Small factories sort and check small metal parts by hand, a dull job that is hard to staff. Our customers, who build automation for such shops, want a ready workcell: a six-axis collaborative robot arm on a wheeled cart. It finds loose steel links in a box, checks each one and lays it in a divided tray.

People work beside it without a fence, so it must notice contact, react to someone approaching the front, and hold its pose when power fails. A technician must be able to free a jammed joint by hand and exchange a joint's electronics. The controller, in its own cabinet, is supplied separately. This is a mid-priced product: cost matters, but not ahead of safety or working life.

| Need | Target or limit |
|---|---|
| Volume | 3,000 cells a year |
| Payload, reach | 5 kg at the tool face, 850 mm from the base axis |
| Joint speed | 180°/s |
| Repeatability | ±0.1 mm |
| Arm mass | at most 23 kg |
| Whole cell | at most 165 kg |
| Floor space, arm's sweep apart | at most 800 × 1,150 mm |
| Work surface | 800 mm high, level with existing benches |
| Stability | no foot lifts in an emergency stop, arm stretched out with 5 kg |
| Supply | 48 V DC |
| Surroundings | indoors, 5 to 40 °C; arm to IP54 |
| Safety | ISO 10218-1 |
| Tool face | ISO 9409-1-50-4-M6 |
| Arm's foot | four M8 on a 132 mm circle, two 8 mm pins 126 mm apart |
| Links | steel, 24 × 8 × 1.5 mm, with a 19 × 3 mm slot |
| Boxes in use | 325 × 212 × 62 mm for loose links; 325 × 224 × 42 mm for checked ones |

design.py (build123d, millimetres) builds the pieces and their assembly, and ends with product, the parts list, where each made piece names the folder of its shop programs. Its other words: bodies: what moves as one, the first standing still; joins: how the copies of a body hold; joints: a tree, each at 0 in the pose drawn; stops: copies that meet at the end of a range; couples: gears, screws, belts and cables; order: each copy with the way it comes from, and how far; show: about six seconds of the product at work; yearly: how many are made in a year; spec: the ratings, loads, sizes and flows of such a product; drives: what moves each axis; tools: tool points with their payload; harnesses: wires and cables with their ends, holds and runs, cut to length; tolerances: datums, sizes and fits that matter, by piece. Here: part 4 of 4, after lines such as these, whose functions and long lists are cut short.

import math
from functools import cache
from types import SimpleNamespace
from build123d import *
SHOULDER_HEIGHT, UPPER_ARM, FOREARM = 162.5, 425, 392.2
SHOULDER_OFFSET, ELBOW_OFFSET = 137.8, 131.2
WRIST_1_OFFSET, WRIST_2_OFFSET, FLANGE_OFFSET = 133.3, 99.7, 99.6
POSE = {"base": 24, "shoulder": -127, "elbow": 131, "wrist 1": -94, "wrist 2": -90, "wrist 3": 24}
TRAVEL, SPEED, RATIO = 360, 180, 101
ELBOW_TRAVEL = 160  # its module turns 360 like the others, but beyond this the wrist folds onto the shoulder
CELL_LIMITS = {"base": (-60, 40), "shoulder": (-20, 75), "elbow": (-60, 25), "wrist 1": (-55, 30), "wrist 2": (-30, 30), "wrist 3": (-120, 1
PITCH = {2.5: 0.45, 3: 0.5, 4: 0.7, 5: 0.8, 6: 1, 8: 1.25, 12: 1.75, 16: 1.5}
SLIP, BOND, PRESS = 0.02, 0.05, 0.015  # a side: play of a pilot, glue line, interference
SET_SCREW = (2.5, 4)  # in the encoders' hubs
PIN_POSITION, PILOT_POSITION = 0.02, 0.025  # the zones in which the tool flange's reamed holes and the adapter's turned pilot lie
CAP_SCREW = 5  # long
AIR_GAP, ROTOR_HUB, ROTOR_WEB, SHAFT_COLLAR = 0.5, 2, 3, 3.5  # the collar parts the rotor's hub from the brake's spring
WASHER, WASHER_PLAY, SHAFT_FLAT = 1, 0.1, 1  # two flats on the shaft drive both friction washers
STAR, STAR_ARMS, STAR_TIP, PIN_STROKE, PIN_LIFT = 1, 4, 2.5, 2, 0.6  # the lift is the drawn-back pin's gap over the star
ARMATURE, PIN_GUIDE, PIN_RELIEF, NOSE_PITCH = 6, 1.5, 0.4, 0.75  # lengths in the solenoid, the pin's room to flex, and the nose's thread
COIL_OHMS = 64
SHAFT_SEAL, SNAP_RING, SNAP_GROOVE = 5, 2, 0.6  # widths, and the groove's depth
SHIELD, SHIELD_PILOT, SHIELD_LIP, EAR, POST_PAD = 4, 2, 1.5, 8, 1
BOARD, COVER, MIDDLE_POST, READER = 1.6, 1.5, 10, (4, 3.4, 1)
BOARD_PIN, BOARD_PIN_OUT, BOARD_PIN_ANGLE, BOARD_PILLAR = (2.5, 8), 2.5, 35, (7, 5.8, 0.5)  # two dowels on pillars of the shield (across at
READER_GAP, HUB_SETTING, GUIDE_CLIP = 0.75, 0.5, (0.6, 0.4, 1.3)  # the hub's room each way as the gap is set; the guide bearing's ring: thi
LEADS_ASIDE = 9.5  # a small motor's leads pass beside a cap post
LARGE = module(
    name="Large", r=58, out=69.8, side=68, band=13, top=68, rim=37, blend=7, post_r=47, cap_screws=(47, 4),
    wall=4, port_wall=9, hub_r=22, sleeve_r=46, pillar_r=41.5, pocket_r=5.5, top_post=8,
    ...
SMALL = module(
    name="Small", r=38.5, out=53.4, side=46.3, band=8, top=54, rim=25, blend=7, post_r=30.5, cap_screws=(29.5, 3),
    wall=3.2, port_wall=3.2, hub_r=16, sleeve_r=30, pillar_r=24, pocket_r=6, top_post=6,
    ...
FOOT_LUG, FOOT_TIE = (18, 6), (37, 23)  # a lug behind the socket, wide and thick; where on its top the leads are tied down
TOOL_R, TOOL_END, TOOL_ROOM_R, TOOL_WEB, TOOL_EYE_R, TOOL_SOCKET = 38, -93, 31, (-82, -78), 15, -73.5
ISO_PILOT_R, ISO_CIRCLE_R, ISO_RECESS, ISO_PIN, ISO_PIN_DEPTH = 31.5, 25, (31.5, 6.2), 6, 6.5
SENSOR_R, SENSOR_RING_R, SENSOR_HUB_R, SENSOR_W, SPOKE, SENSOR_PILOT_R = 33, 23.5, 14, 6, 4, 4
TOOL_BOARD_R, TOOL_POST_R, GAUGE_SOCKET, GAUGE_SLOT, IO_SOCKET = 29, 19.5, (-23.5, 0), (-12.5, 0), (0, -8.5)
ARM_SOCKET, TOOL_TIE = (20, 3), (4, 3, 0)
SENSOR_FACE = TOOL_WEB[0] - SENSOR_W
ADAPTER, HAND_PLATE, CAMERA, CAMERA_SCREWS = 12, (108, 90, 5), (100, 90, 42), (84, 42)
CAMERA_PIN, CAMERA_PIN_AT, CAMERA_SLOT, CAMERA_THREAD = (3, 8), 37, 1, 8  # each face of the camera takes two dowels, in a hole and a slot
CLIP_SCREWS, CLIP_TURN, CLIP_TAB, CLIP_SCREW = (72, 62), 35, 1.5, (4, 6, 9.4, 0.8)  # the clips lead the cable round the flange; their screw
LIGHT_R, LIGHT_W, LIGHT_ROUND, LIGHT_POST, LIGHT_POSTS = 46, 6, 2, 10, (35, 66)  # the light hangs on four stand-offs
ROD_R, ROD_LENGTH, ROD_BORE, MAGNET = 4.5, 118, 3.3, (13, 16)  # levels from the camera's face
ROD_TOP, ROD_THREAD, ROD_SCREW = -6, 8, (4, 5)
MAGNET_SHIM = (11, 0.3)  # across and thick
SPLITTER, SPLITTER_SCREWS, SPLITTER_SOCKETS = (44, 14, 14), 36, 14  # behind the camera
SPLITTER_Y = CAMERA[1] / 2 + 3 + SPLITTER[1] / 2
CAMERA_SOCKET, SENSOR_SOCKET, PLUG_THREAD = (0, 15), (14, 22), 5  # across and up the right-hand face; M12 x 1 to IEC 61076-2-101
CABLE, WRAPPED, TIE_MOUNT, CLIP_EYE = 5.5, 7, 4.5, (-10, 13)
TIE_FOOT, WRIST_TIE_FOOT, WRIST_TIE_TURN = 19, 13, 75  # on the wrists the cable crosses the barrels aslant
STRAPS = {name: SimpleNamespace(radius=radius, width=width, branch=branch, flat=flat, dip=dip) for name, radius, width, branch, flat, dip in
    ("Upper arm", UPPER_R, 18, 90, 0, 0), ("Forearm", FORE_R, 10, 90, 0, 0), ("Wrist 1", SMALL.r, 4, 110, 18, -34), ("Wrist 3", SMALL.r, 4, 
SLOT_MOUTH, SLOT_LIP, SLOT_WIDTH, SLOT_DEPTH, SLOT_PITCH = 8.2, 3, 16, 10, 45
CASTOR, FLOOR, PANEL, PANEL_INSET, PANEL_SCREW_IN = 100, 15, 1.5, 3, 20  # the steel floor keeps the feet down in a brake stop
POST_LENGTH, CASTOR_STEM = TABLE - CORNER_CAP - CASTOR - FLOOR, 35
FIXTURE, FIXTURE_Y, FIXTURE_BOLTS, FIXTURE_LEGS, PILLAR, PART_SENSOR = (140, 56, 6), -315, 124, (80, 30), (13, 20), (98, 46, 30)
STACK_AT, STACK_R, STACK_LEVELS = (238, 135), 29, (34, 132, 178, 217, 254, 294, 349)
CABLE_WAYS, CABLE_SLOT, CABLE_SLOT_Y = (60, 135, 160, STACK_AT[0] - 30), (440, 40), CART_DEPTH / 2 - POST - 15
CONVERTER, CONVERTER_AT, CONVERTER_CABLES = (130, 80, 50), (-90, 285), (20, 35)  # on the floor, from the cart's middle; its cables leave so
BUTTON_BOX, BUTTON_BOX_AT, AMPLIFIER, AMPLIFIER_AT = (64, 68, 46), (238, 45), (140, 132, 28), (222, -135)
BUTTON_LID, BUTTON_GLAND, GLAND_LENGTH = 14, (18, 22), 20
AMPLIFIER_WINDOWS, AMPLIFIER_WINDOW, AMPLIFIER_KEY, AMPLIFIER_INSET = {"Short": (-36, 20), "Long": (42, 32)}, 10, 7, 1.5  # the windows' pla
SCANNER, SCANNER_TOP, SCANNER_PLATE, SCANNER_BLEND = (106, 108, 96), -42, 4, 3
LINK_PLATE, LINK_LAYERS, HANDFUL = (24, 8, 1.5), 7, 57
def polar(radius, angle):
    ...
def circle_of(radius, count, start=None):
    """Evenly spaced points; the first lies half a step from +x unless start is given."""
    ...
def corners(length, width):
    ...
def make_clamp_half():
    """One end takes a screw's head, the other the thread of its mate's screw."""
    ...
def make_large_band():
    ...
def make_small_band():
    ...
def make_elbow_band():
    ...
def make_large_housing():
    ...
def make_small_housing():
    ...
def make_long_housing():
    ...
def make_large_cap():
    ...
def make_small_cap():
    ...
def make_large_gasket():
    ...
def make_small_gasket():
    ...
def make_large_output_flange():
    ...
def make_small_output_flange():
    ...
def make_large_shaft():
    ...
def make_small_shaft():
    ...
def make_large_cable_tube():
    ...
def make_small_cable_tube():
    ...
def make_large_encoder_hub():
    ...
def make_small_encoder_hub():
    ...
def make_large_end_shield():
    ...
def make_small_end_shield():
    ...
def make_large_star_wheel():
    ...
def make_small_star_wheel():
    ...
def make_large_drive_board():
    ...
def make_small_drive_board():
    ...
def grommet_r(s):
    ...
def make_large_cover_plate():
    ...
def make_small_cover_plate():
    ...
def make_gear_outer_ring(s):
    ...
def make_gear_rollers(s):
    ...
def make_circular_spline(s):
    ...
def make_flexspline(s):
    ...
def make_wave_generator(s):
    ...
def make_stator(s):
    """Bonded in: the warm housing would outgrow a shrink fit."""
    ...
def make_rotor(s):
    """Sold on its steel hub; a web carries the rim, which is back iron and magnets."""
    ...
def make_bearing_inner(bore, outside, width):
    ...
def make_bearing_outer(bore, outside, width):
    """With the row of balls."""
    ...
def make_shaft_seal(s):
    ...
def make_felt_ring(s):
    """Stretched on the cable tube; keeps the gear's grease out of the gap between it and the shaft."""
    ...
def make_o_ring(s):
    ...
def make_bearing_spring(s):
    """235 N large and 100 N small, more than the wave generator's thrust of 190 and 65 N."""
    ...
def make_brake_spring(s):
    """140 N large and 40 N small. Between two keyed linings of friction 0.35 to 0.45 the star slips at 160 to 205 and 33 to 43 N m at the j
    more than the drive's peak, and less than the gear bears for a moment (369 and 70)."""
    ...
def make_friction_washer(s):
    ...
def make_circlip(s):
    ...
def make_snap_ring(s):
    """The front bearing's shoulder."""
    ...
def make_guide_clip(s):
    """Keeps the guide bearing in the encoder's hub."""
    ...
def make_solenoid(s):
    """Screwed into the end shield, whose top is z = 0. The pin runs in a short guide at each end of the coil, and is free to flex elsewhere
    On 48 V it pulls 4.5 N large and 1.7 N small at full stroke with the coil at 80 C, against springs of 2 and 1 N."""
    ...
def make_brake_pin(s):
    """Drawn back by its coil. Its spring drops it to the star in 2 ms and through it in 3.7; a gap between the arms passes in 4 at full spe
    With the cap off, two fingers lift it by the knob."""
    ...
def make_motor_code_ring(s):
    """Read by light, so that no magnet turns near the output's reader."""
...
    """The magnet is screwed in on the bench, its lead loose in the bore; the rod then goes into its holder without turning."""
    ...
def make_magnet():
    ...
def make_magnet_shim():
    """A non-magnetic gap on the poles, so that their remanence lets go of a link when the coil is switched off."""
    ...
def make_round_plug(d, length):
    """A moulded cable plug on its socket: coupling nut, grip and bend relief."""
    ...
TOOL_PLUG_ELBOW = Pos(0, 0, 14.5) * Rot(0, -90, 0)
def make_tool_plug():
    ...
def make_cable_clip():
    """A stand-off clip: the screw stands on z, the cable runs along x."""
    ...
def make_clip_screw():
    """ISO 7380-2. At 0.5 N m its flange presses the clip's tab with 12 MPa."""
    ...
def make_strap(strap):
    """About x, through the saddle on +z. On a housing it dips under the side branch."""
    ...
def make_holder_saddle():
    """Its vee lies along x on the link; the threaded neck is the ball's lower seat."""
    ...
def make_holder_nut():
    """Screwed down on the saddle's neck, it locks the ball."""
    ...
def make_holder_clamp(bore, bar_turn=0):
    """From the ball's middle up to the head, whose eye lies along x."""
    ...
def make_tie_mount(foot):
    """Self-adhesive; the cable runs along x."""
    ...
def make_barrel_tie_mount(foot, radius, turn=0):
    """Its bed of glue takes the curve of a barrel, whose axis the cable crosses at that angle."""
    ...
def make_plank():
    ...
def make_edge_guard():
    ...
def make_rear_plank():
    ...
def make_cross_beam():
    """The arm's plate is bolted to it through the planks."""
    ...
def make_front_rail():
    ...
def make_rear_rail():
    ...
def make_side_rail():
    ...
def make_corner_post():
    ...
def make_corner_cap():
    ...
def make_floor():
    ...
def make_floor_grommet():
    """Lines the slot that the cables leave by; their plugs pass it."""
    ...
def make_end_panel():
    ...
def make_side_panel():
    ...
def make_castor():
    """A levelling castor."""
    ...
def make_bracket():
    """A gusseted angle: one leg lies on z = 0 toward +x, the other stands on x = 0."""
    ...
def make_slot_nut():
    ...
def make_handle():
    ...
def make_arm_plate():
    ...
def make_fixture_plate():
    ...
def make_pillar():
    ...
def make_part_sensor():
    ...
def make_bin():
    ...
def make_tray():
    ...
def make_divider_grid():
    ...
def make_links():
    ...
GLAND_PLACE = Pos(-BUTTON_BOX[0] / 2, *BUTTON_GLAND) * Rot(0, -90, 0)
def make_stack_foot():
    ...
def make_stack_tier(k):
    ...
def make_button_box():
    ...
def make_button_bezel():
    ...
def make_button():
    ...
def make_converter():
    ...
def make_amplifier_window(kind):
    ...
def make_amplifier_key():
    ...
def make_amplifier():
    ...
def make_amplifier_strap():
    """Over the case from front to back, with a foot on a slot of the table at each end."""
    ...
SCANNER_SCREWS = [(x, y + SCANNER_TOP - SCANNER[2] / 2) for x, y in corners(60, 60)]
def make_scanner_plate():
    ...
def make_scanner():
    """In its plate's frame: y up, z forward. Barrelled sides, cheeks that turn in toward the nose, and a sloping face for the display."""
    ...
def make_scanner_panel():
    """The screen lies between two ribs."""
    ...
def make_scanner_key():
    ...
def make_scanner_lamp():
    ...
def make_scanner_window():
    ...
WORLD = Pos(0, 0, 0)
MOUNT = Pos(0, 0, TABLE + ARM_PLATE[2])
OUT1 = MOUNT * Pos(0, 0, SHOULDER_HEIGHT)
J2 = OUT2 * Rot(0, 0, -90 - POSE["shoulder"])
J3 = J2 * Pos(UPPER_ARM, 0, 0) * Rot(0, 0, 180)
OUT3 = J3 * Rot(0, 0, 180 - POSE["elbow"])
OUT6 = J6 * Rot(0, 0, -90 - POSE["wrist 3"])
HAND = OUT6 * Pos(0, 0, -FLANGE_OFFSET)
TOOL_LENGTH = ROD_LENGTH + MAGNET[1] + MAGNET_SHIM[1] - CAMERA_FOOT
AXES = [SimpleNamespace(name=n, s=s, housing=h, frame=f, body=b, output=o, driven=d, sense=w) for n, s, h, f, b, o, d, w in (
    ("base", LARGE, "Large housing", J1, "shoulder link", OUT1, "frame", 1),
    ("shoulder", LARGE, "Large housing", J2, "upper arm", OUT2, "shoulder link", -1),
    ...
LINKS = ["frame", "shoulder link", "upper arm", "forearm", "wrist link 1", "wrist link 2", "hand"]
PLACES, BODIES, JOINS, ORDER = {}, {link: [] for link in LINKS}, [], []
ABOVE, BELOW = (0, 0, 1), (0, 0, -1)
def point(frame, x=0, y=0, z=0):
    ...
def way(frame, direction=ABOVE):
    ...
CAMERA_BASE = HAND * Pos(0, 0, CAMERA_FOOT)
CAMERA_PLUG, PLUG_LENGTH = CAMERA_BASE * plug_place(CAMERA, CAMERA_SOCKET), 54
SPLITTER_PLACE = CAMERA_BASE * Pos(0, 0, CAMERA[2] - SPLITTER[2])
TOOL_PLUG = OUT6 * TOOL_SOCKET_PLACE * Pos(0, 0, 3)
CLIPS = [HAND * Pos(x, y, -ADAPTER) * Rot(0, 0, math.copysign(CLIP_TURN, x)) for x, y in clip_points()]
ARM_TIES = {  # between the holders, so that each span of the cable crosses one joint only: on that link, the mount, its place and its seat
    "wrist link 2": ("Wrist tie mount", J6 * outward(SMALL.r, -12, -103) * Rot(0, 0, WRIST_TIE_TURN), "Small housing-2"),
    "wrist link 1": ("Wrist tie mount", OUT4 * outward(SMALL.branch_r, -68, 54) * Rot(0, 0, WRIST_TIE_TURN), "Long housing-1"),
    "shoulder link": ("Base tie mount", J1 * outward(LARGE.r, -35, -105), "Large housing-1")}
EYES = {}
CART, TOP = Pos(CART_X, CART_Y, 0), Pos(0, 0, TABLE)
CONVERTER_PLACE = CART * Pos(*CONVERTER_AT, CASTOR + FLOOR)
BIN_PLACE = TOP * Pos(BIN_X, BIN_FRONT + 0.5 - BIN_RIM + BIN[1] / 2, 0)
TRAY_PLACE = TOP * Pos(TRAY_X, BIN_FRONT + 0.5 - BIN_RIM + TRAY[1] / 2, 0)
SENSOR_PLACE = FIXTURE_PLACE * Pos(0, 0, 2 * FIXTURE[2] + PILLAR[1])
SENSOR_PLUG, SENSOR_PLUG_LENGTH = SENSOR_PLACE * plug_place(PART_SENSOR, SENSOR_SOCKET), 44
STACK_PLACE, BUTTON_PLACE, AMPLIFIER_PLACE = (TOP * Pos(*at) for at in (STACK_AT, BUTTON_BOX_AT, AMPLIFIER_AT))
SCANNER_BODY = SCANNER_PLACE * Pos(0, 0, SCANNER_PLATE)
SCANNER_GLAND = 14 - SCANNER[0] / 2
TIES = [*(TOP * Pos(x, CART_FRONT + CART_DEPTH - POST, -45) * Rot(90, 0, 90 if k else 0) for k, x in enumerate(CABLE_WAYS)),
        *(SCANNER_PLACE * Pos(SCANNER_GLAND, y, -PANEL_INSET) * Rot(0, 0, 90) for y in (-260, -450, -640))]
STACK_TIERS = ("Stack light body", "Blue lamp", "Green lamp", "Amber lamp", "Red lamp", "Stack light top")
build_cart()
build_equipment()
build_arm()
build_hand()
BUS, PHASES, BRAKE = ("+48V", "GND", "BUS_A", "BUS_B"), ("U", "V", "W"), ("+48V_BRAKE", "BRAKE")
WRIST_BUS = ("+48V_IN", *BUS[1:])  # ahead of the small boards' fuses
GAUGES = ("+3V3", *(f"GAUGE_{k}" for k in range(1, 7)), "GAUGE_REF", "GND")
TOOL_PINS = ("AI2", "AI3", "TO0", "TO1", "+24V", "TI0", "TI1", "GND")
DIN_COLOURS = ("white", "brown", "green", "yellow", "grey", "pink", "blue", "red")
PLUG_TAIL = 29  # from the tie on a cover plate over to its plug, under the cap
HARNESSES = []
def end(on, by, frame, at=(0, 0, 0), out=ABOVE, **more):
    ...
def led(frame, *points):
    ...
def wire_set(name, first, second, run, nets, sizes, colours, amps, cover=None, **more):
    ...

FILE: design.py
def tied(plug, to, frame, place, level, tail, points):
    """A plug and the tie before it, which keeps twist and pull off the crimps. The points lead to the tie; the tail (length, points) goes on from it."""
    x, y, heading = place
    hold = {"tie": to, "at": point(frame, x, y, level), "along": way(frame, (*polar(1, heading), 0))}
    return SimpleNamespace(plug=plug, hold=hold, tail=tail[0], beyond=led(frame, *tail[1:]), points=led(frame, *points))


def cable(name, kind, d, first, second, run, amps, **more):
    HARNESSES.append({"name": name, "ends": {"a": first, "b": second}, "runs": [["a", *run, "b"]], "cables": [{"kind": kind, "d": d, "from": "a", "to": "b", "amps": amps}], **more})


def through_axis(a):
    """From the output's bell mouth up the cable tube and over the cover plate to the board; the housing goes on after threading."""
    s, y, place = a.s, a.s.sockets["axis"][1], a.s.ties["axis"]
    return tied({"board": a.board, "ref": "J1", "fitted_in_place": True, "after": "@tool flange"}, a.cover, a.frame, place, s.cover + COVER + 2.8,
                (PLUG_TAIL, (0, (y + place[1]) / 2 - 2, s.cover + 12)), [(0, 0, s.dish + 4), (0, 0, 0), (0, 2, s.cover), (0, 0, s.cover + 10)])


def through_port(a):
    """From the side port up past the board's flat, and over the cover plate to its socket."""
    s, (x, y), place = a.s, a.s.sockets["side"], a.s.ties["side"]
    gap, ahead = (s.sleeve_r + s.r - s.wall) / 2, place[1] + 8
    return tied({"board": a.board, "ref": "J2"}, a.cover, a.frame, place, s.cover + COVER + 2.8, (PLUG_TAIL, (x, (y + place[1]) / 2 - 2, s.cover + 12)),
                [(s.side - 2, 0, 0), (gap, 0, s.shield_top), (s.board_flat + 5, place[1], s.cover), (x + 6, ahead, s.cover + 7)])


def module_leads(a, motor, brake):
    s, large = a.s, a.s is LARGE
    gap, x = s.wall + (3.5 if large else 2.5) - s.r, s.sockets["motor"][0]
    winding = end(a.stator, "lead", a.frame, (2 - s.stator_r, 0, s.stack_1 + s.winding / 2), (-1, 0, 0), row=way(a.frame, (0, 1, 0)))
    aside = 0 if large else LEADS_ASIDE
    points = led(a.frame, (gap, 0, s.shield_top), (gap + aside / 4, aside, s.cover), ((gap + x + aside / 2) / 2, 0.7 * aside, s.top - 10))
    wire_set(f"{a.name} motor", winding, {"board": a.board, "ref": "J3", "after": f"@{a.name} cover"}, [motor, *points], PHASES,
             ["AWG16 PTFE" if large else "AWG22 silicone"] * 3, ("yellow", "green", "blue"), [10 if large else 2] * 3, after=a.stator)
    x, y = s.sockets["brake"]
    coil = end(a.solenoid, "lead", a.pin_place, (0, s.coil[0] / 2 - 1.2, s.coil[1]), row=way(a.frame, (1, 0, 0)))
    wire_set(f"{a.name} brake", coil, {"board": a.board, "ref": "J4"}, [brake, *led(a.frame, (x / 2, y, s.cover + 4))], BRAKE,
             ["AWG26 silicone"] * 2, ("red", "black"), [0.15] * 2, after=f"@{a.name} cover")


def wire_arm():
    base, shoulder, elbow, wrist_1, wrist_2, wrist_3 = AXES
    for a in AXES:
        module_leads(a, *((78, 32) if a.s is LARGE else (72, 30)))
    over = TOOL_WEB[1] + MIDDLE_POST + BOARD + 2
    inlet = tied(end("Base socket-1", "lead", MOUNT * FOOT_SOCKET_PLACE, (0, 0, -12), BELOW), "Foot-1", MOUNT, (0, FOOT_TIE[0], 90), FOOT_TIE[1] + 2.8, (21,),
                 [(0, -3, 45), (0, 8, FOOT_TIE[1])])
    inlet.hold["after"] = "Base socket-1"
    tool = tied({"board": "Tool board-1", "ref": "J1"}, "Tool board-1", OUT6, TOOL_TIE, over + 1, (7,), [(-2, -8, over + 6), (-13, -9, over + 4), (-15, 1, over + 3), (-6, 4, over + 2)])
    for name, first, between, second, length, size, amps, supply, after in (
            ("base", inlet, [], through_axis(base), 244, 18, 6, BUS[0], "@base joint"),
            ("shoulder", through_port(base), [], through_axis(shoulder), 243, 20, 6, BUS[0], "@shoulder joint"),
            ("upper arm", through_port(shoulder), led(J2, (UPPER_ARM / 2, 0, -20)), through_port(elbow), 498, 20, 6, BUS[0], "@elbow joint"),
            ("forearm", through_axis(elbow), led(OUT3, (12, 0, 15 - ELBOW_OFFSET), (FOREARM / 2, 0, -ELBOW_OFFSET - 15)), through_port(wrist_1), 621, 20, 5.4,
             f"{BUS[0]}>{WRIST_BUS[0]}", "@wrist 1 joint"),
            ("wrist 1", through_axis(wrist_1), [], through_port(wrist_2), 224, 22, 3.8, WRIST_BUS[0], "@wrist 2 joint"),
            ("wrist 2", through_axis(wrist_2), [], through_port(wrist_3), 194, 22, 2.2, WRIST_BUS[0], "@wrist 3 joint"),
            ("wrist 3", through_axis(wrist_3), [], tool, 177, 22, 0.6, f"{WRIST_BUS[0]}>{BUS[0]}", "Tool board-1")):
        run = [first.tail, *reversed(first.beyond), "tie a", length, *reversed(first.points), *between, *second.points, "tie b", second.tail, *second.beyond]
        wire_set(f"{name} supply and bus", first.plug, second.plug, run, (supply, *BUS[1:]), [f"AWG{gauge} PTFE flex" for gauge in [size] * 2 + [22 if size < 22 else 26] * 2],
                 ("red", "black", "white", "blue"), (amps, amps, 0.05, 0.05), "twisted" if name == "upper arm" else None, after=after, holds={"tie a": first.hold, "tie b": second.hold})

    wire_set("gauge lead", end("Gauge foil-1", "lead", OUT6, (-3, 0, TOOL_WEB[0] - 0.7), row=way(OUT6, (0, 1, 0))), {"board": "Tool board-1", "ref": "J2"},
             [28, *led(OUT6, (GAUGE_SLOT[0] + 1, 0, over - 3))], GAUGES, ["AWG32"] * 9, (*DIN_COLOURS, "black"), [0.03] * 9, after="Tool board-1")
    wire_set("tool socket lead", end("Tool socket-1", "lead", OUT6 * TOOL_SOCKET_PLACE, (0, 0, -6), BELOW), {"board": "Tool board-1", "ref": "J3", "fitted_in_place": True},
             [21], TOOL_PINS, ["AWG28"] * 8, DIN_COLOURS, (0.01, 0.01, 0.07, 0.17, 1, 0.01, 0.01, 1), after="Tool board-1")


def tie(k, d):
    return {"tie": f"Tie mount-{k + 1}", "at": point(TIES[k], z=TIE_MOUNT + d / 2), "along": way(TIES[k], (1, 0, 0))}


def way_out(k):
    """Under the cart's floor, plumb below a tie: the cable goes on to the controller."""
    return end(None, "open", WORLD, (*point(TIES[k], z=10)[:2], CASTOR - 40))


def wire_hand():
    # The camera's cable is held on every link, and each span is as long as its joint's whole travel winds on. Wrist 2's loop hangs behind the hand,
    # the shoulder's behind the base and the base's inside the cart; the last two wear a braided sleeve, as they glide on table and edge guard
    eyes = {**EYES, **{f"clip {k}": (f"Cable clip-{k}", place * Pos(0, *CLIP_EYE)) for k, place in enumerate(CLIPS, 1)}}
    holds = {name: {"tie" if name in ARM_TIES else "by": by, "at": point(eye), "along": way(eye, (1, 0, 0))} for name, (by, eye) in eyes.items()}
    span = lambda cover, *via: {"via": list(via), **({"cover": cover} if cover else {})}
    cable("camera cable", "8x0.14 robot cable", CABLE, end("Camera-1", "M12 8", CAMERA_PLUG, (0, 0, PLUG_LENGTH), drawn="Camera plug-1"), way_out(0), [], 0.5,
          holds={**holds, "rail": tie(0, CABLE)}, runs=[
        span("white ties", "a", 208, *led(HAND, (132, -1, -46), (154, -7, -33), (163, -19, -4), (153, -30, 16), (133, -36, 20), (96, -40, 12)), "clip 1"),
        span("spiral", "clip 1", 90, *led(HAND, (0, -53, 1)), "clip 2", 470, *led(HAND, (-117, -10, 7), (-178, -35, 50), (-164, -90, 105), (-90, -115, 125), (-10, -103, 112)), "wrist 3"),
        span(None, "wrist 3", 95, *led(HAND, (68, -40, 70)), "wrist link 2", 500, *led(HAND, (30, 55, 40), (0, 70, -40), (-35, 120, -80), (-50, 165, -34), (-25, 140, 25)), "wrist link 1"),
        span("white ties", "wrist link 1", 510, *led(HAND, (48, 56, 72), (93, -20, 54), (117, -95, 88), (101, -69, 166), (82, 17, 179)), "wrist 1", 313, *led(HAND, (62, 210, 202), (0, 300, 204)), "forearm"),
        span(None, "forearm", 440, *led(J3, (-50, 70, -145), (-72, 0, -140), (-30, -70, -110), (45, -92, -35)), "elbow", 214, *led(J2, (205, 92, 18)), "shoulder"),
        span("braid", "shoulder", 660, *led(TOP, (-130, 30, 140), (-85, 55, 60), (-35, 125, 25), (5, 195, 70), (20, 200, 160), (10, 120, 215)), "shoulder link",
             920, *led(TOP, (-12, 90, 70), (-15, 170, 15), (-25, 198, -60), (-85, 160, -240), (-40, 140, -310), (0, 150, -240), (15, 205, -90)), "rail"),
        ["rail", 750, *led(TOP, (105, 222, -100), (80, 222, -500)), "b"]])
    cable("tool cable", "8x0.14 robot cable", 4, end("Tool socket-1", "M8 8", TOOL_PLUG * TOOL_PLUG_ELBOW, (0, 0, 20), drawn="Tool plug-1"),
          end("Splitter-1", "mould", SPLITTER_PLACE, (0, SPLITTER_Y + SPLITTER[1] / 2, SPLITTER[2] / 2), (0, 1, 0)), [205, *led(HAND, (-55, -30, 28), (-45, 25, 22), (-15, 80, -2))], 0.3)
    # The splitter takes 24 V to pin 1 of both its sockets, and one of the tool's outputs to pin 2 of each
    HARNESSES[-1]["cables"][0]["cores"] = [[net + load, str(TOOL_PINS.index(net) + 1), str(k), DIN_COLOURS[TOOL_PINS.index(net)], amps] for k, (net, load, amps) in enumerate(
        (("+24V", "", 0.24), ("TO0", ">MAGNET", 0.07), ("TO1", ">LIGHT", 0.17)), 1)]
    for (name, piece, at, out, run, amps), socket in zip((
            ("magnet", "Magnet-1", (0, 0, 6 - ROD_LENGTH), ABOVE, [185, *led(CAMERA_BASE, (0, 0, ROD_TOP), (0, 5, -2), (0, 42, -3), (-4, 52, -8))], 0.07),
            ("light", "Ring light-1", (*polar(LIGHT_R, 72), -LIGHT_POST - LIGHT_W / 2), (*polar(1, 72), 0), [36, *led(CAMERA_BASE, (13, 57, -12))], 0.17)), splitter_points(SPLITTER_SOCKETS)):
        wire_set(name + " lead", end(piece, "lead", CAMERA_BASE, at, out), end("Splitter-1", "M5 4", SPLITTER_PLACE, (*socket, 0), BELOW, fitted_in_place=True, keyed="coloured ring"),
                 run, ("+24V", name.upper()), ["AWG28"] * 2, ("red", "black"), [amps] * 2)


def wire_table():
    """The cables that go on to the controller drop through the gap behind the last plank, except the scanner's, which runs down the front panel,
    and the converter's two, which start on the floor."""
    left = (-1, 0, 0)
    cable("sensor cable", "4x0.25 cable", 4.5, end("Part sensor-1", "M12 4", SENSOR_PLUG, (0, 0, SENSOR_PLUG_LENGTH), drawn="Sensor plug-1"),
          end("Amplifier-1", "pluggable 3.81 4", AMPLIFIER_PLACE, (-AMPLIFIER[0] / 2, -15, 18), left, row=[0, 1, 0]), [185, *led(TOP, (125, -275, 52), (105, -215, 35), (95, -165, 22))], 0.1)
    for k, (name, kind, start, run) in enumerate((
            ("amplifier", "4x0.25", end("Amplifier-1", "mould", AMPLIFIER_PLACE, (-55, AMPLIFIER[1] / 2, 14), (0, 1, 0)), [325, *led(TOP, (145, 20, 8), (135, 175, 5))]),
            ("button", "4x0.25", end("Button box-1", "mould", BUTTON_PLACE * GLAND_PLACE, (0, 0, GLAND_LENGTH)), [220, *led(TOP, (156, 90, 12), (160, 175, 5))]),
            ("stack light", "7x0.14", end("Stack light foot-1", "mould", STACK_PLACE, (0, STACK_R + 9, 15), (0, 1, 0)), [100])), 1):
        cable(name + " cable", kind + " cable", 4.5, start, way_out(k), [*run, "rail", 696], 0.2, holds={"rail": tie(k, 4.5)})
    cable("scanner cable", "8x0.25 cable", 6, end("Scanner-1", "mould", SCANNER_BODY, (SCANNER_GLAND, SCANNER_TOP - SCANNER[2], 8), (0, -1, 0)), way_out(6),
          [123, "tie 4", 190, "tie 5", 190, "tie 6", 101], 0.5, holds={f"tie {k}": tie(k, 6) for k in (4, 5, 6)})
    aside, high = CONVERTER_CABLES
    for name, x, amps in (("48 V", -aside, 1.4), ("24 V", aside, 2.5)):
        cable(f"converter {name} cable", "2x0.75 cable", 6, end("Converter-1", "mould", CONVERTER_PLACE, (x, CONVERTER[1] / 2, high), (0, 1, 0)),
              end(None, "open", CART, (CONVERTER_AT[0] + x, CABLE_SLOT_Y, CASTOR - 40)), [130], amps)


wire_arm()
wire_hand()
wire_table()


# ================================================================ pieces
GREY, BRIGHT, BLUE, BLACK, BIN_BLUE, WHITE = "#77797b paint", "aluminium", "#9dbfdc plastic", "#18181a plastic", "#1c74d0 plastic", "#e6e6e2 plastic"
BAR, PROFILE, SHEET, CAST = "aluminium 6061-T6", "aluminium 6063-T6", "aluminium 5052-H32", "aluminium A356"  # the castings in temper T6
STEEL, FREE_CUTTING, PLATE, STRONG = "steel C45", "free-cutting steel 11SMnPb30", "mild steel S235", "aluminium 7075-T6"
PIECES = {}


def made(name, material, finish, **more):
    PIECES[name] = {"folder": name.lower().replace(" ", "_"), "material": material, "finish": finish, **more}


def bought(name, what, finish, material, grams, **more):
    PIECES[name] = {"bought": what, "finish": finish, "material": material, "grams": grams, **more}


def thread(d, start, end, male=False, at=(0, 0), pitch=None):
    return {"male": male, "d": d, "pitch": pitch or PITCH[d], "from": [*at, start], "to": [*at, end]}


def thread_at(place, d, depth, pitch=None):
    return {"male": False, "d": d, "pitch": pitch or PITCH[d], "from": point(place), "to": point(place, z=-depth)}


def socket_thread(size, socket):
    return thread_at(plug_place(size, socket), 12, PLUG_THREAD + 0.5, 1)


def bought_post(name, length, stud):
    bought(name, f"hexagon spacer M3 x {length}, male-female, stud {stud}", "nickel", "steel", round(0.15 * length, 1), threads=[thread(3, 0, -stud, True), thread(3, length, length - post_thread(length))])


def module_pieces(s, size, torque, grams):
    n, g = s.name + " ", iter(grams)
    made(n + "housing", CAST, GREY)
    made(n + "cap", "PC-ABS", BLUE)
    made(n + "gasket", "foam", "black rubber")  # closed-cell EPDM
    made(n + "band", "rubber NBR", "black rubber")
    made(n + "output flange", STEEL, "blackened steel")
    made(n + "shaft", "alloy steel 42CrMo4", "steel")
    made(n + "cable tube", BAR, BRIGHT)
    made(n + "encoder hub", FREE_CUTTING, "blackened steel")
    made(n + "end shield", "aluminium A380", BRIGHT)
    made(n + "star wheel", "spring steel C75S", "blackened steel")
    made(n + "cover plate", "galvanised steel DX51D", "zinc steel")
    made(n + "drive board", "FR4", "green plastic")
    gear = f"strain wave reducer, hat type with crossed roller bearing, size {size}, {2 * s.gear_r} x {s.gear_length}, 101:1"
    motor = f"frameless servo motor {2 * s.stator_r:g} x {s.stack}, rotor {2 * (s.gap_r - AIR_GAP):g} on its hub, 48 V, {torque} continuous in a closed housing"
    brake = f"brake solenoid {s.coil[0]} x {s.coil[1]} with hardened pin, {s.pin_spring} N spring and release knob, {COIL_OHMS} ohm, 48 V for 50 ms, then 1.5 W"
    for part in ("gear outer ring", "gear rollers", "flexspline", "wave generator"):
        bought(n + part, gear, "steel", "steel", next(g))
    bought(n + "circular spline", gear, "steel", "steel", next(g), threads=[thread(s.screw, s.ring_face, s.ring_face + 2.5 * s.screw, at=p) for p in circle_of(s.ring_circle, s.screws, 0)])
    bought(n + "stator", motor, "copper", "steel", next(g))
    bought(n + "rotor", motor, "blackened steel", "steel", next(g))
    bought(n + "solenoid", brake, "zinc steel", "steel", next(g), threads=[thread(s.nose, 0, -SHIELD, True, pitch=NOSE_PITCH)])
    bought(n + "brake pin", brake, "steel", "steel", next(g))
    bought(n + "motor encoder ring", f"reflective optical code disc {2 * s.code_r[1]:g}, with index", "stainless steel", "stainless steel", next(g))
    bought(n + "output encoder ring", f"absolute magnetic nonius ring {2 * s.nonius_r[1]:g} on hub, {s.pole_pairs} pole pairs of 2.56", "blackened steel", "steel", next(g),
           threads=[thread_at(ring_screw_place(s), *SET_SCREW)])
    bought(n + "shaft seal", f"shaft seal {s.bearing[0]} x {s.bearing[1]} x {SHAFT_SEAL}", "black rubber", "rubber NBR", 2)
    bought(n + "snap ring", f"internal snap ring without lugs {s.bearing[1]} x {s.clip_w}", "blackened steel", "spring steel", 2)
    bought(n + "guide clip", f"internal snap ring without lugs {s.guide[1]} x {GUIDE_CLIP[0]}", "blackened steel", "spring steel", 0.4)
    bought(n + "bearing spring", f"wave spring for a {s.bearing[1]} bearing, strip {s.bearing_strip}", "steel", "spring steel", next(g), flexible=True)
    bought(n + "brake spring", f"wave spring for a {2 * s.seat_r} shaft, strip {s.brake_strip}", "steel", "spring steel", next(g), flexible=True)
    bought(n + "friction washer", f"friction washer {2 * s.seat_r} x {2 * s.collar_r:g} x {WASHER}, bore with two flats, steel core with organic linings, friction 0.35 to 0.45", "#4b3a2c paint", "steel", 1.5)
    bought(n + "circlip", f"circlip DIN 471 {2 * s.seat_r} x {s.clip_w}", "blackened steel", "spring steel", 2)
    bought(n + "felt ring", f"oiled felt washer for a {2 * s.tube_r:g} tube", WHITE, "felt", 0.1)
    bought(n + "grommet", f"grommet for a {2 * grommet_r(s):g} hole", "black rubber", "rubber EPDM", 0.5)
    PIECES[n + "O-ring"] = {"bought": "ORING {}x{}".format(*s.o_ring)}
    for part in ("inner", "outer"):
        PIECES[f"{n}bearing {part} ring"] = {"bought": "BEARING 6805" if s is LARGE else "BEARING 6803"}
        bought(f"{n}guide bearing {part} ring", "thin ball bearing {} ZZ, {} x {} x {}".format(6704 if s is LARGE else 6701, *s.guide), "steel", "steel", next(g))
    bought_post(n + "lower post", round(s.board - s.post_seat), 10)
    bought_post(n + "top post", s.top_post, 6)


module_pieces(LARGE, 25, "1.65 N m", (450, 65, 110, 170, 515, 420, 225, 18, 6, 3, 42, 1.3, 1.1, 2.5, 3.5))
module_pieces(SMALL, 14, "0.3 N m", (150, 16, 39, 40, 165, 100, 52, 9, 3.5, 1.5, 16, 0.4, 0.35, 1.3, 1.8))
made("Long housing", CAST, GREY)
made("Elbow", CAST, GREY)
made("Foot", CAST, BRIGHT)
made("Elbow band", "rubber NBR", "black rubber")
made("Flange seal", "silicone", "black rubber")
made("Clamp half", STEEL, "blackened steel")
made("Sensor body", STRONG, BRIGHT)
made("Tool board", "FR4", "green plastic")
made("Hand adapter", BAR, "black anodised")
for name in ("Floor", "Cross beam", "Scanner plate"):
    made(name, PLATE, "black paint")
for name in ("Upper tube", "Upper tube end", "Forearm tube", "Forearm root", "Forearm tip", "Tool housing", "Tool flange", "Arm plate"):
    made(name, BAR, BRIGHT)

for name in ("Plank", "Rear plank", "Front rail", "Rear rail", "Side rail", "Corner post"):
    made(name, PROFILE, BRIGHT)
for name in ("Hand plate", "Fixture plate"):
    made(name, SHEET, BRIGHT)
for name in ("End panel", "Side panel"):
    made(name, SHEET, "#8d8789 paint")
made("Edge guard", "HDPE", WHITE)
made("Handle", "stainless steel 304", "stainless steel")
made("Rod holder", BAR, "black anodised")
made("Pick rod", STRONG, BRIGHT, threads=[thread(4, -ROD_LENGTH, ROD_THREAD - ROD_LENGTH)])

bought_post("Middle post", MIDDLE_POST, 6)
bought("Cap screw", f"sealing screw M3 x {CAP_SCREW}, button head with captive O-ring", "stainless steel", "stainless steel", 0.5, threads=[thread(3, 0, -CAP_SCREW, True)])
bought("Encoder reader", "reflective optical encoder read head, A, B and index, 3.3 V", BLACK, "plastic", 0.1)
bought("Gauge foil", "strain gauge foil, six half bridges and a matched unstrained one that completes them, with flex lead", "#b9772a plastic", "PET", 0.2)
bought("Base socket", "panel socket M16, 4 pins, 63 V 16 A, with leads", "nickel", "brass", 30, threads=[thread(16, 0, -12, True)])
bought("Tool socket", "panel socket M8, 8 pins, 24 V 1.5 A, with leads", "nickel", "brass", 5, threads=[thread(8, 0, -6, True, pitch=1), thread(8, 2, 8, True, pitch=1)])
bought("Tool plug", "angled cable plug M8 with coupling nut, 8 pins", "#3f8f55 plastic", "PVC", 6, threads=[thread(8, 0, 5, pitch=1)])
bought("Camera", "smart camera with tapped holes in both faces, 24 V 12 W", "#9a9894 paint", "aluminium", 480,
       threads=[socket_thread(CAMERA, CAMERA_SOCKET), *(thread_at(place, d, CAMERA_THREAD) for place, d in camera_threads())])
bought_post("Light post", LIGHT_POST, 6)
bought("Splitter", "passive splitter, two M5 sockets and a moulded cable, 24 V 1 A", BLACK, "TPU", 12)
bought("Camera plug", "cable plug M12, 8 pins, screened", "nickel", "brass", 35, threads=[thread(12, 0, -PLUG_THREAD, True, pitch=1)])
bought("Ring light", "flat LED ring light 92, blue, 24 V 4 W", "#4a3df0 plastic", "PC", 40)
bought("Magnet", "holding electromagnet 13 x 16, 24 V 1.5 W, 10 N", "nickel", "steel", 14, threads=[thread(4, 0, 6, True)])
bought("Magnet shim", f"shim disc {MAGNET_SHIM[0]} x {MAGNET_SHIM[1]}, non-magnetic 316", "stainless steel", "stainless steel", 0.23)
bought("Cable clip", "stand-off clip for a 7 mm cable", WHITE, "PA6", 1)
bought("Clip screw", "flanged button screw M4 x 6", "stainless steel", "stainless steel", 1.2, threads=[thread(CLIP_SCREW[0], 0, -CLIP_SCREW[1], True)])
HOLDER_UNIT = "ball-joint cable holder for straps"
for name, grams in (("Holder saddle", 6), ("Holder nut", 4), ("Holder clamp", 5), ("Wide holder clamp", 5), ("Cross holder clamp", 5)):
    bought(name, HOLDER_UNIT, BLACK, "PA6", grams)
for name, strap in STRAPS.items():
    bought(name + " strap", f"hook-and-loop strap, {strap.width} wide, cut to length", BLACK, "fabric", round(0.3 * strap.width, 1))
bought("Tie mount", "self-adhesive cable tie mount 19 x 19", BLACK, "PA6", 0.8)
for name, foot, grams in (("Base tie mount", TIE_FOOT, 1), ("Wrist tie mount", WRIST_TIE_FOOT, 0.5)):
    bought(name, f"cable tie mount {foot} x {foot} for bonding", BLACK, "PA6", grams)
bought("Corner cap", "barbed end cap for the 50 corner profile", "#2c2d30 plastic", "TPE", 16)
bought("Floor grommet", f"grommet strip for a {FLOOR} wall, cut to length", "black rubber", "rubber EPDM", 40)
bought("Castor", "levelling castor 62, M12 stem, 250 kg", "#2c2d30 paint", "aluminium", 620, threads=[thread(12, 0, CASTOR_STEM, True)])
bought("Bracket", "die-cast profile bracket 28 x 28", BRIGHT, "aluminium", 18)
bought("Converter", "isolated converter 48 to 24 V, 60 W, in a closed case with two moulded cables", GREY, "aluminium", 400)
bought("Slot nut", "slot nut 8, M6", "zinc steel", "steel", 7, threads=[thread(6, -1, -SLOT_LIP - 5.5)])
bought("Pillar", f"spacer sleeve 6.6 x {PILLAR[0]} x {PILLAR[1]}", BRIGHT, "aluminium", 5)
bought("Part sensor", "optical area sensor, slot 86 x 26, 24 V 2 W", "#b9b9b7 paint", "aluminium", 190, inside="black plastic", threads=[
    socket_thread(PART_SENSOR, SENSOR_SOCKET), *(thread(6, 0, 11, at=p) for p in corners(*FIXTURE_LEGS))])
bought("Sensor plug", "cable plug M12, 4 pins", BLACK, "PVC", 8, threads=[thread(12, 0, -PLUG_THREAD, True, pitch=1)])
AMPLIFIER_UNIT = "sensor amplifier with two displays and its mounting strap, 24 V 3 W"
bought("Amplifier", AMPLIFIER_UNIT, WHITE, "ABS", 320)
bought("Amplifier strap", AMPLIFIER_UNIT, BRIGHT, "aluminium", 40)
bought("Amplifier key", AMPLIFIER_UNIT, "#55565a plastic", "ABS", 0.1)
for kind in AMPLIFIER_WINDOWS:
    bought(kind + " amplifier window", AMPLIFIER_UNIT, "#a9aaa4 plastic", "PC", 0.5)
STACK_UNIT = "stack light 60, four tiers with buzzer, 24 V 5 W"
bought("Stack light foot", STACK_UNIT, "#77777a plastic", "ABS", 90)
for name, colour in zip(STACK_TIERS, (WHITE, "#0f5fae plastic", "#22d860 plastic", "#cf8410 plastic", "#9c1c22 plastic", WHITE)):
    bought(name, STACK_UNIT, colour, "PC", 70)
BUTTON_UNIT = "push-button station, one green button, 24 V 1 A"
for name, colour, grams in (("Button box", WHITE, 110), ("Button bezel", BLACK, 6), ("Start button", "#3fae55 plastic", 8)):
    bought(name, BUTTON_UNIT, colour, "PC", grams)
SCANNER_UNIT = "safety laser scanner with display, 24 V 12 W"
bought("Scanner", SCANNER_UNIT, "#ecd51c paint", "aluminium", 1200, threads=[thread(4, 0, 8, at=p) for p in SCANNER_SCREWS])
bought("Scanner panel", SCANNER_UNIT, BLACK, "PC", 20)
bought("Scanner key", SCANNER_UNIT, "#a9aaa4 plastic", "PC", 0.1)
bought("Scanner lamp", SCANNER_UNIT, "#55695a plastic", "PC", 0.1)
bought("Scanner window", SCANNER_UNIT, BLACK, "PC", 110)
bought("Bin", "stacking box 325 x 212 x 62", BIN_BLUE, "PP", 380)
bought("Tray", "stacking box 325 x 224 x 42", BIN_BLUE, "PP", 310)
bought("Divider grid", "divider set for the 325 x 224 box", "#58aee8 plastic", "PP", 130)
bought("Links", "steel links 24 x 8, loose", "steel", "steel", 38, prop=True)
STANDARDS = {"Screw": "ISO4762", "Button screw": "ISO7380", "Countersunk screw": "ISO10642", "Set screw": "ISO4026", "Dowel": "ISO2338", "Nut": "ISO4032"}
for name in PLACES:
    kind, _, size = name.rpartition(" ")
    if kind in STANDARDS:
        PIECES[name] = {"bought": f"{STANDARDS[kind]} {size}"}
for name in ("Button screw M5x8", "Button screw M6x10", "Button screw M6x12", "Screw M8x25"):
    PIECES[name]["finish"] = "zinc steel"


def pin_holes(points, level):
    """Reamed in one set-up, with the piece's pilot probed as its zero."""
    return [{"at": point(Pos(*p, level)), "position": PIN_POSITION} for p in points]


ISO_PIN_POINT, ADAPTER_PILOT_POINT = [(0, -ISO_CIRCLE_R)], [ISO_RECESS[0] / 2 - SLIP, 0, 1]
TOLERANCES = {
    "Sensor body": {"datums": [[SENSOR_HUB_R - 1, 0, SENSOR_FACE], [SENSOR_PILOT_R, 0, SENSOR_FACE + 2]], "features": pin_holes(hub_pin_points(), SENSOR_FACE + 2)},
    "Tool flange": {"datums": [[ISO_CIRCLE_R, 0, -FLANGE_OFFSET], [ISO_RECESS[0] / 2, 0, 3 - FLANGE_OFFSET]],
                    "features": pin_holes(hub_pin_points(), SENSOR_FACE - 2) + pin_holes([(0, 0), *ISO_PIN_POINT], 3 - FLANGE_OFFSET)},
    "Hand adapter": {"datums": [[ISO_CIRCLE_R, 0, 0], ADAPTER_PILOT_POINT],
                     "features": [*pin_holes(ISO_PIN_POINT, -ADAPTER / 2), {"at": ADAPTER_PILOT_POINT, "position": PILOT_POSITION}]}}


# ================================================================ motion
JOINTS, COUPLES, DRIVES, STOPS = [], [], [], []
for k, a in enumerate(AXES):
    axis, travel = way(a.frame, (0, 0, a.sense)), ELBOW_TRAVEL if a.name == "elbow" else TRAVEL
    rotor, brake = a.name + " rotor", a.name + " brake"
    # Rated: the large motor's 1.65 N m x 101 x 0.72, under the 140 that its gear bears on average; the small gear's average of 14,
    # under its motor's 0.3 N m x 101 x 0.6. Peak: the controller's limit
    rated, peak = (120, 150) if a.s is LARGE else (14, 28)
    JOINTS += [
        {"name": a.name, "type": "hinge", "on": LINKS[k], "moves": LINKS[k + 1], "at": point(a.frame), "axis": axis, "range": [-travel - POSE[a.name], travel - POSE[a.name]]},
        {"name": rotor, "type": "hinge", "on": a.body, "moves": rotor, "at": point(a.frame), "axis": axis},
        {"name": a.name + " slip clutch", "type": "hinge", "on": rotor, "moves": a.name + " star", "at": point(a.frame), "axis": axis, "holds_by": [a.washer, a.star]},
        {"name": brake, "type": "slide", "on": a.body, "moves": brake + " pin", "at": point(a.pin_place), "axis": way(a.frame, BELOW), "range": [0, PIN_STROKE], "holds_by": [a.pin, a.solenoid]}]
    STOPS += [{"joint": brake, "at": end, "between": [a.pin, a.solenoid]} for end in (0, PIN_STROKE)]
    ratio, mate = (RATIO, a.spline) if a.body == LINKS[k] else (-RATIO, a.flexspline)
    COUPLES.append({"follows": rotor, "drive": a.name, "ratio": ratio, "between": [a.wave, mate], "unit": True})
    DRIVES.append({"joint": a.name, "by": [a.stator, a.rotor], "rated": rated, "peak": peak, "speed": SPEED, "brake": True, "limits": list(CELL_LIMITS[a.name])})


def reach(place, height, turn=0):
    """The joint values that hold the magnet plumb at that height over a place on the table."""
    x, y, z = point(place, z=height)
    ahead = math.sqrt(x * x + y * y - WRIST_1_OFFSET ** 2)
    base = math.degrees(math.atan2(x, -y) + math.atan2(WRIST_1_OFFSET, ahead))
    out, up = ahead - WRIST_2_OFFSET, z + TOOL_LENGTH + FLANGE_OFFSET - OUT1.position.Z
    bend = math.acos((out * out + up * up - UPPER_ARM ** 2 - FOREARM ** 2) / (2 * UPPER_ARM * FOREARM))
    shoulder = -math.degrees(math.atan2(up, out) + math.atan2(FOREARM * math.sin(bend), UPPER_ARM + FOREARM * math.cos(bend)))
    angles = (base, shoulder, math.degrees(bend), -90 - shoulder - math.degrees(bend), -90, base + turn)
    return {name: round(angle - POSE[name], 1) for name, angle in zip(POSE, angles)}


PICK = BIN_PLACE * Pos(0, 30, 0)
# Shown faster than the controller's limits near the table allow
SHOW = [{"move": move, "seconds": seconds} for move, seconds in (
    (reach(PICK, 130), 1.0), (reach(PICK, 3.5 + LINK_LAYERS * LINK_PLATE[2]), 0.6), ({**reach(PICK, 130), "wrist 2": 15}, 0.6),
    (reach(SENSOR_PLACE, 90, 45), 0.7), (reach(SENSOR_PLACE, 22), 0.6), (reach(SENSOR_PLACE, 90), 0.4),
    (reach(TRAY_PLACE, 120, -60), 0.8), (reach(TRAY_PLACE, 14, -60), 0.5), (reach(TRAY_PLACE, 120, -60), 0.5),
    (dict.fromkeys(POSE, 0), 1.0), ({name + " brake": PIN_STROKE for name in POSE}, 0.2))]


def copies(piece, shape):
    return [place * shape for place in PLACES[piece]]


if __name__ == "__main__":
    assembly = Compound(children=[
        *copies("Floor", make_floor()),  # Floor
        *copies("Floor grommet", make_floor_grommet()),  # Floor grommet
        *copies("Converter", make_converter()),  # Converter
        *copies("Corner post", make_corner_post()),  # Corner post
        *copies("Castor", make_castor()),  # Castor
        *copies("Front rail", make_front_rail()),  # Front rail
        *copies("Slot nut", make_slot_nut()),  # Slot nut
        *copies("Bracket", make_bracket()),  # Bracket
        *copies("Rear rail", make_rear_rail()),  # Rear rail
        *copies("Side rail", make_side_rail()),  # Side rail
        *copies("Handle", make_handle()),  # Handle
        *copies("Cross beam", make_cross_beam()),  # Cross beam
        *copies("Plank", make_plank()),  # Plank
        *copies("Rear plank", make_rear_plank()),  # Rear plank
        *copies("Edge guard", make_edge_guard()),  # Edge guard
        *copies("Corner cap", make_corner_cap()),  # Corner cap
        *copies("End panel", make_end_panel()),  # End panel
        *copies("Side panel", make_side_panel()),  # Side panel
        *copies("Arm plate", make_arm_plate()),  # Arm plate
        *copies("Part sensor", make_part_sensor()),  # Part sensor
        *copies("Sensor plug", make_round_plug(14, SENSOR_PLUG_LENGTH)),  # Sensor plug
        *copies("Fixture plate", make_fixture_plate()),  # Fixture plate
        *copies("Pillar", make_pillar()),  # Pillar
        *copies("Stack light foot", make_stack_foot()),  # Stack light foot
        *copies("Stack light body", make_stack_tier(0)),  # Stack light body
        *copies("Blue lamp", make_stack_tier(1)),  # Blue lamp
        *copies("Green lamp", make_stack_tier(2)),  # Green lamp
        *copies("Amber lamp", make_stack_tier(3)),  # Amber lamp
        *copies("Red lamp", make_stack_tier(4)),  # Red lamp
        *copies("Stack light top", make_stack_tier(5)),  # Stack light top
        *copies("Button box", make_button_box()),  # Button box
        *copies("Button bezel", make_button_bezel()),  # Button bezel
        *copies("Start button", make_button()),  # Start button
        *copies("Amplifier", make_amplifier()),  # Amplifier
        *copies("Amplifier strap", make_amplifier_strap()),  # Amplifier strap
        *copies("Amplifier key", make_amplifier_key()),  # Amplifier key
        *copies("Short amplifier window", make_amplifier_window("Short")),  # Short amplifier window
        *copies("Long amplifier window", make_amplifier_window("Long")),  # Long amplifier window
        *copies("Scanner", make_scanner()),  # Scanner
        *copies("Scanner panel", make_scanner_panel()),  # Scanner panel
        *copies("Scanner key", make_scanner_key()),  # Scanner key
        *copies("Scanner lamp", make_scanner_lamp()),  # Scanner lamp
        *copies("Scanner window", make_scanner_window()),  # Scanner window
        *copies("Scanner plate", make_scanner_plate()),  # Scanner plate
        *copies("Tie mount", make_tie_mount(TIE_FOOT)),  # Tie mount
        *copies("Bin", make_bin()),  # Bin
        *copies("Tray", make_tray()),  # Tray
        *copies("Divider grid", make_divider_grid()),  # Divider grid
        *copies("Links", make_links()),  # Links
        *copies("Foot", make_foot()),  # Foot
        *copies("Base socket", make_round_socket(16, 12, 22, 17, 18)),  # Base socket
        *copies("Large housing", make_large_housing()),  # Large housing
        *copies("Large snap ring", make_snap_ring(LARGE)),  # Large snap ring
        *copies("Large stator", make_stator(LARGE)),  # Large stator
        *copies("Large shaft", make_large_shaft()),  # Large shaft
        *copies("Large rotor", make_rotor(LARGE)),  # Large rotor
        *copies("Large friction washer", make_friction_washer(LARGE)),  # Large friction washer
        *copies("Large star wheel", make_large_star_wheel()),  # Large star wheel
        *copies("Large brake spring", make_brake_spring(LARGE)),  # Large brake spring
        *copies("Large circlip", make_circlip(LARGE)),  # Large circlip
        *copies("Large bearing inner ring", make_bearing_inner(*LARGE.bearing)),  # Large bearing inner ring
        *copies("Large bearing outer ring", make_bearing_outer(*LARGE.bearing)),  # Large bearing outer ring
        *copies("Large shaft seal", make_shaft_seal(LARGE)),  # Large shaft seal
        *copies("Large bearing spring", make_bearing_spring(LARGE)),  # Large bearing spring
        *copies("Large end shield", make_large_end_shield()),  # Large end shield
        *copies("Large solenoid", make_solenoid(LARGE)),  # Large solenoid
        *copies("Large brake pin", make_brake_pin(LARGE)),  # Large brake pin
        *copies("Large lower post", make_post(LARGE.board - LARGE.post_seat, 10)),  # Large lower post
        *copies("Large flexspline", make_flexspline(LARGE)),  # Large flexspline
        *copies("Large wave generator", make_wave_generator(LARGE)),  # Large wave generator
        *copies("Large circular spline", make_circular_spline(LARGE)),  # Large circular spline
        *copies("Large gear outer ring", make_gear_outer_ring(LARGE)),  # Large gear outer ring
        *copies("Large gear rollers", make_gear_rollers(LARGE)),  # Large gear rollers
        *copies("Large O-ring", make_o_ring(LARGE)),  # Large O-ring
        *copies("Large output flange", make_large_output_flange()),  # Large output flange
        *copies("Large cable tube", make_large_cable_tube()),  # Large cable tube
        *copies("Large felt ring", make_felt_ring(LARGE)),  # Large felt ring
        *copies("Large encoder hub", make_large_encoder_hub()),  # Large encoder hub
        *copies("Large guide bearing outer ring", make_bearing_outer(*LARGE.guide)),  # Large guide bearing outer ring
        *copies("Large guide bearing inner ring", make_bearing_inner(*LARGE.guide)),  # Large guide bearing inner ring
        *copies("Large guide clip", make_guide_clip(LARGE)),  # Large guide clip
        *copies("Large motor encoder ring", make_motor_code_ring(LARGE)),  # Large motor encoder ring
        *copies("Large output encoder ring", make_output_code_ring(LARGE)),  # Large output encoder ring
        *copies("Large drive board", make_large_drive_board()),  # Large drive board
        *copies("Encoder reader", make_encoder_reader()),  # Encoder reader
        *copies("Middle post", make_post(MIDDLE_POST, 6)),  # Middle post
        *copies("Large cover plate", make_large_cover_plate()),  # Large cover plate
        *copies("Large grommet", make_grommet(LARGE)),  # Large grommet
        *copies("Large top post", make_post(LARGE.top_post, 6)),  # Large top post
        *copies("Clamp half", make_clamp_half()),  # Clamp half
        *copies("Large band", make_large_band()),  # Large band
        *copies("Upper tube", make_upper_tube()),  # Upper tube
        *copies("Upper tube end", make_upper_tube_end()),  # Upper tube end
        *copies("Elbow", make_elbow()),  # Elbow
        *copies("Forearm tube", make_forearm_tube()),  # Forearm tube
        *copies("Forearm root", make_forearm_root()),  # Forearm root
        *copies("Forearm tip", make_forearm_tip()),  # Forearm tip
        *copies("Elbow band", make_elbow_band()),  # Elbow band
        *copies("Small housing", make_small_housing()),  # Small housing
        *copies("Small snap ring", make_snap_ring(SMALL)),  # Small snap ring
        *copies("Small stator", make_stator(SMALL)),  # Small stator
        *copies("Small shaft", make_small_shaft()),  # Small shaft
        *copies("Small rotor", make_rotor(SMALL)),  # Small rotor
        *copies("Small friction washer", make_friction_washer(SMALL)),  # Small friction washer
        *copies("Small star wheel", make_small_star_wheel()),  # Small star wheel
        *copies("Small brake spring", make_brake_spring(SMALL)),  # Small brake spring
        *copies("Small circlip", make_circlip(SMALL)),  # Small circlip
        *copies("Small bearing inner ring", make_bearing_inner(*SMALL.bearing)),  # Small bearing inner ring
        *copies("Small bearing outer ring", make_bearing_outer(*SMALL.bearing)),  # Small bearing outer ring
        *copies("Small shaft seal", make_shaft_seal(SMALL)),  # Small shaft seal
        *copies("Small bearing spring", make_bearing_spring(SMALL)),  # Small bearing spring
        *copies("Small end shield", make_small_end_shield()),  # Small end shield
        *copies("Small solenoid", make_solenoid(SMALL)),  # Small solenoid
        *copies("Small brake pin", make_brake_pin(SMALL)),  # Small brake pin
        *copies("Small lower post", make_post(SMALL.board - SMALL.post_seat, 10)),  # Small lower post
        *copies("Small flexspline", make_flexspline(SMALL)),  # Small flexspline
        *copies("Small wave generator", make_wave_generator(SMALL)),  # Small wave generator
        *copies("Small circular spline", make_circular_spline(SMALL)),  # Small circular spline
        *copies("Small gear outer ring", make_gear_outer_ring(SMALL)),  # Small gear outer ring
        *copies("Small gear rollers", make_gear_rollers(SMALL)),  # Small gear rollers
        *copies("Small O-ring", make_o_ring(SMALL)),  # Small O-ring
        *copies("Small output flange", make_small_output_flange()),  # Small output flange
        *copies("Small cable tube", make_small_cable_tube()),  # Small cable tube
        *copies("Small felt ring", make_felt_ring(SMALL)),  # Small felt ring
        *copies("Small encoder hub", make_small_encoder_hub()),  # Small encoder hub
        *copies("Small guide bearing outer ring", make_bearing_outer(*SMALL.guide)),  # Small guide bearing outer ring
        *copies("Small guide bearing inner ring", make_bearing_inner(*SMALL.guide)),  # Small guide bearing inner ring
        *copies("Small guide clip", make_guide_clip(SMALL)),  # Small guide clip
        *copies("Small motor encoder ring", make_motor_code_ring(SMALL)),  # Small motor encoder ring
        *copies("Small output encoder ring", make_output_code_ring(SMALL)),  # Small output encoder ring
        *copies("Small drive board", make_small_drive_board()),  # Small drive board
        *copies("Small cover plate", make_small_cover_plate()),  # Small cover plate
        *copies("Small grommet", make_grommet(SMALL)),  # Small grommet
        *copies("Small top post", make_post(SMALL.top_post, 6)),  # Small top post
        *copies("Small band", make_small_band()),  # Small band
        *copies("Long housing", make_long_housing()),  # Long housing
        *copies("Tool flange", make_tool_flange()),  # Tool flange
        *copies("Sensor body", make_sensor_body()),  # Sensor body
        *copies("Gauge foil", make_gauge_foil()),  # Gauge foil
        *copies("Tool housing", make_tool_housing()),  # Tool housing
        *copies("Flange seal", make_flange_seal()),  # Flange seal
        *copies("Tool socket", make_round_socket(8, 6, 10, 8, 8)),  # Tool socket
        *copies("Tool board", make_tool_board()),  # Tool board
        *copies("Large gasket", make_large_gasket()),  # Large gasket
        *copies("Large cap", make_large_cap()),  # Large cap
        *copies("Cap screw", make_screw("ISO7380", 3, CAP_SCREW)),  # Cap screw
        *copies("Small gasket", make_small_gasket()),  # Small gasket
        *copies("Small cap", make_small_cap()),  # Small cap
        *copies("Hand adapter", make_hand_adapter()),  # Hand adapter
        *copies("Hand plate", make_hand_plate()),  # Hand plate
        *copies("Camera", make_camera()),  # Camera
        *copies("Camera plug", make_round_plug(15, PLUG_LENGTH)),  # Camera plug
        *copies("Cable clip", make_cable_clip()),  # Cable clip
        *copies("Clip screw", make_clip_screw()),  # Clip screw
        *copies("Rod holder", make_rod_holder()),  # Rod holder
        *copies("Splitter", make_splitter()),  # Splitter
        *copies("Ring light", make_ring_light()),  # Ring light
        *copies("Pick rod", make_pick_rod()),  # Pick rod
        *copies("Magnet", make_magnet()),  # Magnet
        *copies("Magnet shim", make_magnet_shim()),  # Magnet shim
        *copies("Tool plug", make_tool_plug()),  # Tool plug
        *copies("Light post", make_post(LIGHT_POST, 6)),  # Light post
        *copies("Holder saddle", make_holder_saddle()),  # Holder saddle
        *copies("Holder nut", make_holder_nut()),  # Holder nut
        *copies("Holder clamp", make_holder_clamp(CABLE)),  # Holder clamp
        *copies("Wide holder clamp", make_holder_clamp(WRAPPED)),  # Wide holder clamp
        *copies("Base tie mount", make_barrel_tie_mount(TIE_FOOT, LARGE.r)),  # Base tie mount
        *copies("Wrist tie mount", make_barrel_tie_mount(WRIST_TIE_FOOT, SMALL.r, WRIST_TIE_TURN)),  # Wrist tie mount
        *copies("Cross holder clamp", make_holder_clamp(CABLE, 90)),  # Cross holder clamp
        *copies("Wrist 3 strap", make_strap(STRAPS["Wrist 3"])),  # Wrist 3 strap
        *copies("Wrist 1 strap", make_strap(STRAPS["Wrist 1"])),  # Wrist 1 strap
        *copies("Forearm strap", make_strap(STRAPS["Forearm"])),  # Forearm strap
        *copies("Upper arm strap", make_strap(STRAPS["Upper arm"])),  # Upper arm strap
        *copies("Button screw M3x10", make_screw("ISO7380", 3, 10)),  # Button screw M3x10
        *copies("Button screw M3x6", make_screw("ISO7380", 3, 6)),  # Button screw M3x6
        *copies("Button screw M5x12", make_screw("ISO7380", 5, 12)),  # Button screw M5x12
        *copies("Button screw M5x8", make_screw("ISO7380", 5, 8)),  # Button screw M5x8
        *copies("Button screw M6x10", make_screw("ISO7380", 6, 10)),  # Button screw M6x10
        *copies("Button screw M6x12", make_screw("ISO7380", 6, 12)),  # Button screw M6x12
        *copies("Countersunk screw M3x10", make_screw("ISO10642", 3, 10)),  # Countersunk screw M3x10
        *copies("Countersunk screw M4x10", make_screw("ISO10642", 4, 10)),  # Countersunk screw M4x10
        *copies("Countersunk screw M4x12", make_screw("ISO10642", 4, 12)),  # Countersunk screw M4x12
        *copies("Countersunk screw M6x25", make_screw("ISO10642", 6, 25)),  # Countersunk screw M6x25
        *copies("Countersunk screw M6x40", make_screw("ISO10642", 6, 40)),  # Countersunk screw M6x40
        *copies("Dowel 2.5x8", make_dowel(*BOARD_PIN)),  # Dowel 2.5x8
        *copies("Dowel 3x6", make_dowel(3, 6)),  # Dowel 3x6
        *copies("Dowel 3x8", make_dowel(3, 8)),  # Dowel 3x8
        *copies("Dowel 4x8", make_dowel(4, 8)),  # Dowel 4x8
        *copies("Dowel 6x12", make_dowel(6, 12)),  # Dowel 6x12
        *copies("Dowel 8x20", make_dowel(8, 20)),  # Dowel 8x20
        *copies("Nut M3", make_nut()),  # Nut M3
        *copies("Screw M3x10", make_screw("ISO4762", 3, 10)),  # Screw M3x10
        *copies("Screw M3x20", make_screw("ISO4762", 3, 20)),  # Screw M3x20
        *copies("Screw M4x10", make_screw("ISO4762", 4, 10)),  # Screw M4x10
        *copies("Screw M4x12", make_screw("ISO4762", 4, 12)),  # Screw M4x12
        *copies("Screw M4x16", make_screw("ISO4762", 4, 16)),  # Screw M4x16
        *copies("Screw M4x20", make_screw("ISO4762", 4, 20)),  # Screw M4x20
        *copies("Screw M4x30", make_screw("ISO4762", 4, 30)),  # Screw M4x30
        *copies("Screw M5x20", make_screw("ISO4762", 5, 20)),  # Screw M5x20
        *copies("Screw M6x12", make_screw("ISO4762", 6, 12)),  # Screw M6x12
        *copies("Screw M6x40", make_screw("ISO4762", 6, 40)),  # Screw M6x40
        *copies("Screw M6x45", make_screw("ISO4762", 6, 45)),  # Screw M6x45
        *copies("Screw M8x25", make_screw("ISO4762", 8, 25)),  # Screw M8x25
        *copies("Set screw M2.5x4", make_set_screw(*SET_SCREW)),  # Set screw M2.5x4
        *copies("Set screw M4x5", make_set_screw(*ROD_SCREW)),  # Set screw M4x5
    ])

EQUIPMENT_GRAMS = 125000  # cart with its steel floor and beams, equipment and hand: an estimate
product = {
    "name": "Collaborative robot arm on a bin-picking cart",
    "yearly": 3000,
    "pieces": PIECES,
    "bodies": BODIES,
    "joins": JOINS,
    "joints": JOINTS,
    "stops": STOPS,
    "couples": COUPLES,
    "drives": DRIVES,
    "tools": [{"on": "Tool flange-1", "at": point(HAND), "payload_kg": 5}],
    "harnesses": HARNESSES,
    "tolerances": TOLERANCES,
    "order": ORDER,
    "show": SHOW,
    "spec": {"grams": 20600 + EQUIPMENT_GRAMS, "volts": 48, "watts": 240, "mates": [["Foot-1", "PCD 132"], ["Tool flange-1", "PCD 50"]],
             "loads": [{"on": "Tool flange-1", "newtons": 49, "way": [0, 0, -1], "at": point(HAND)}]},
}
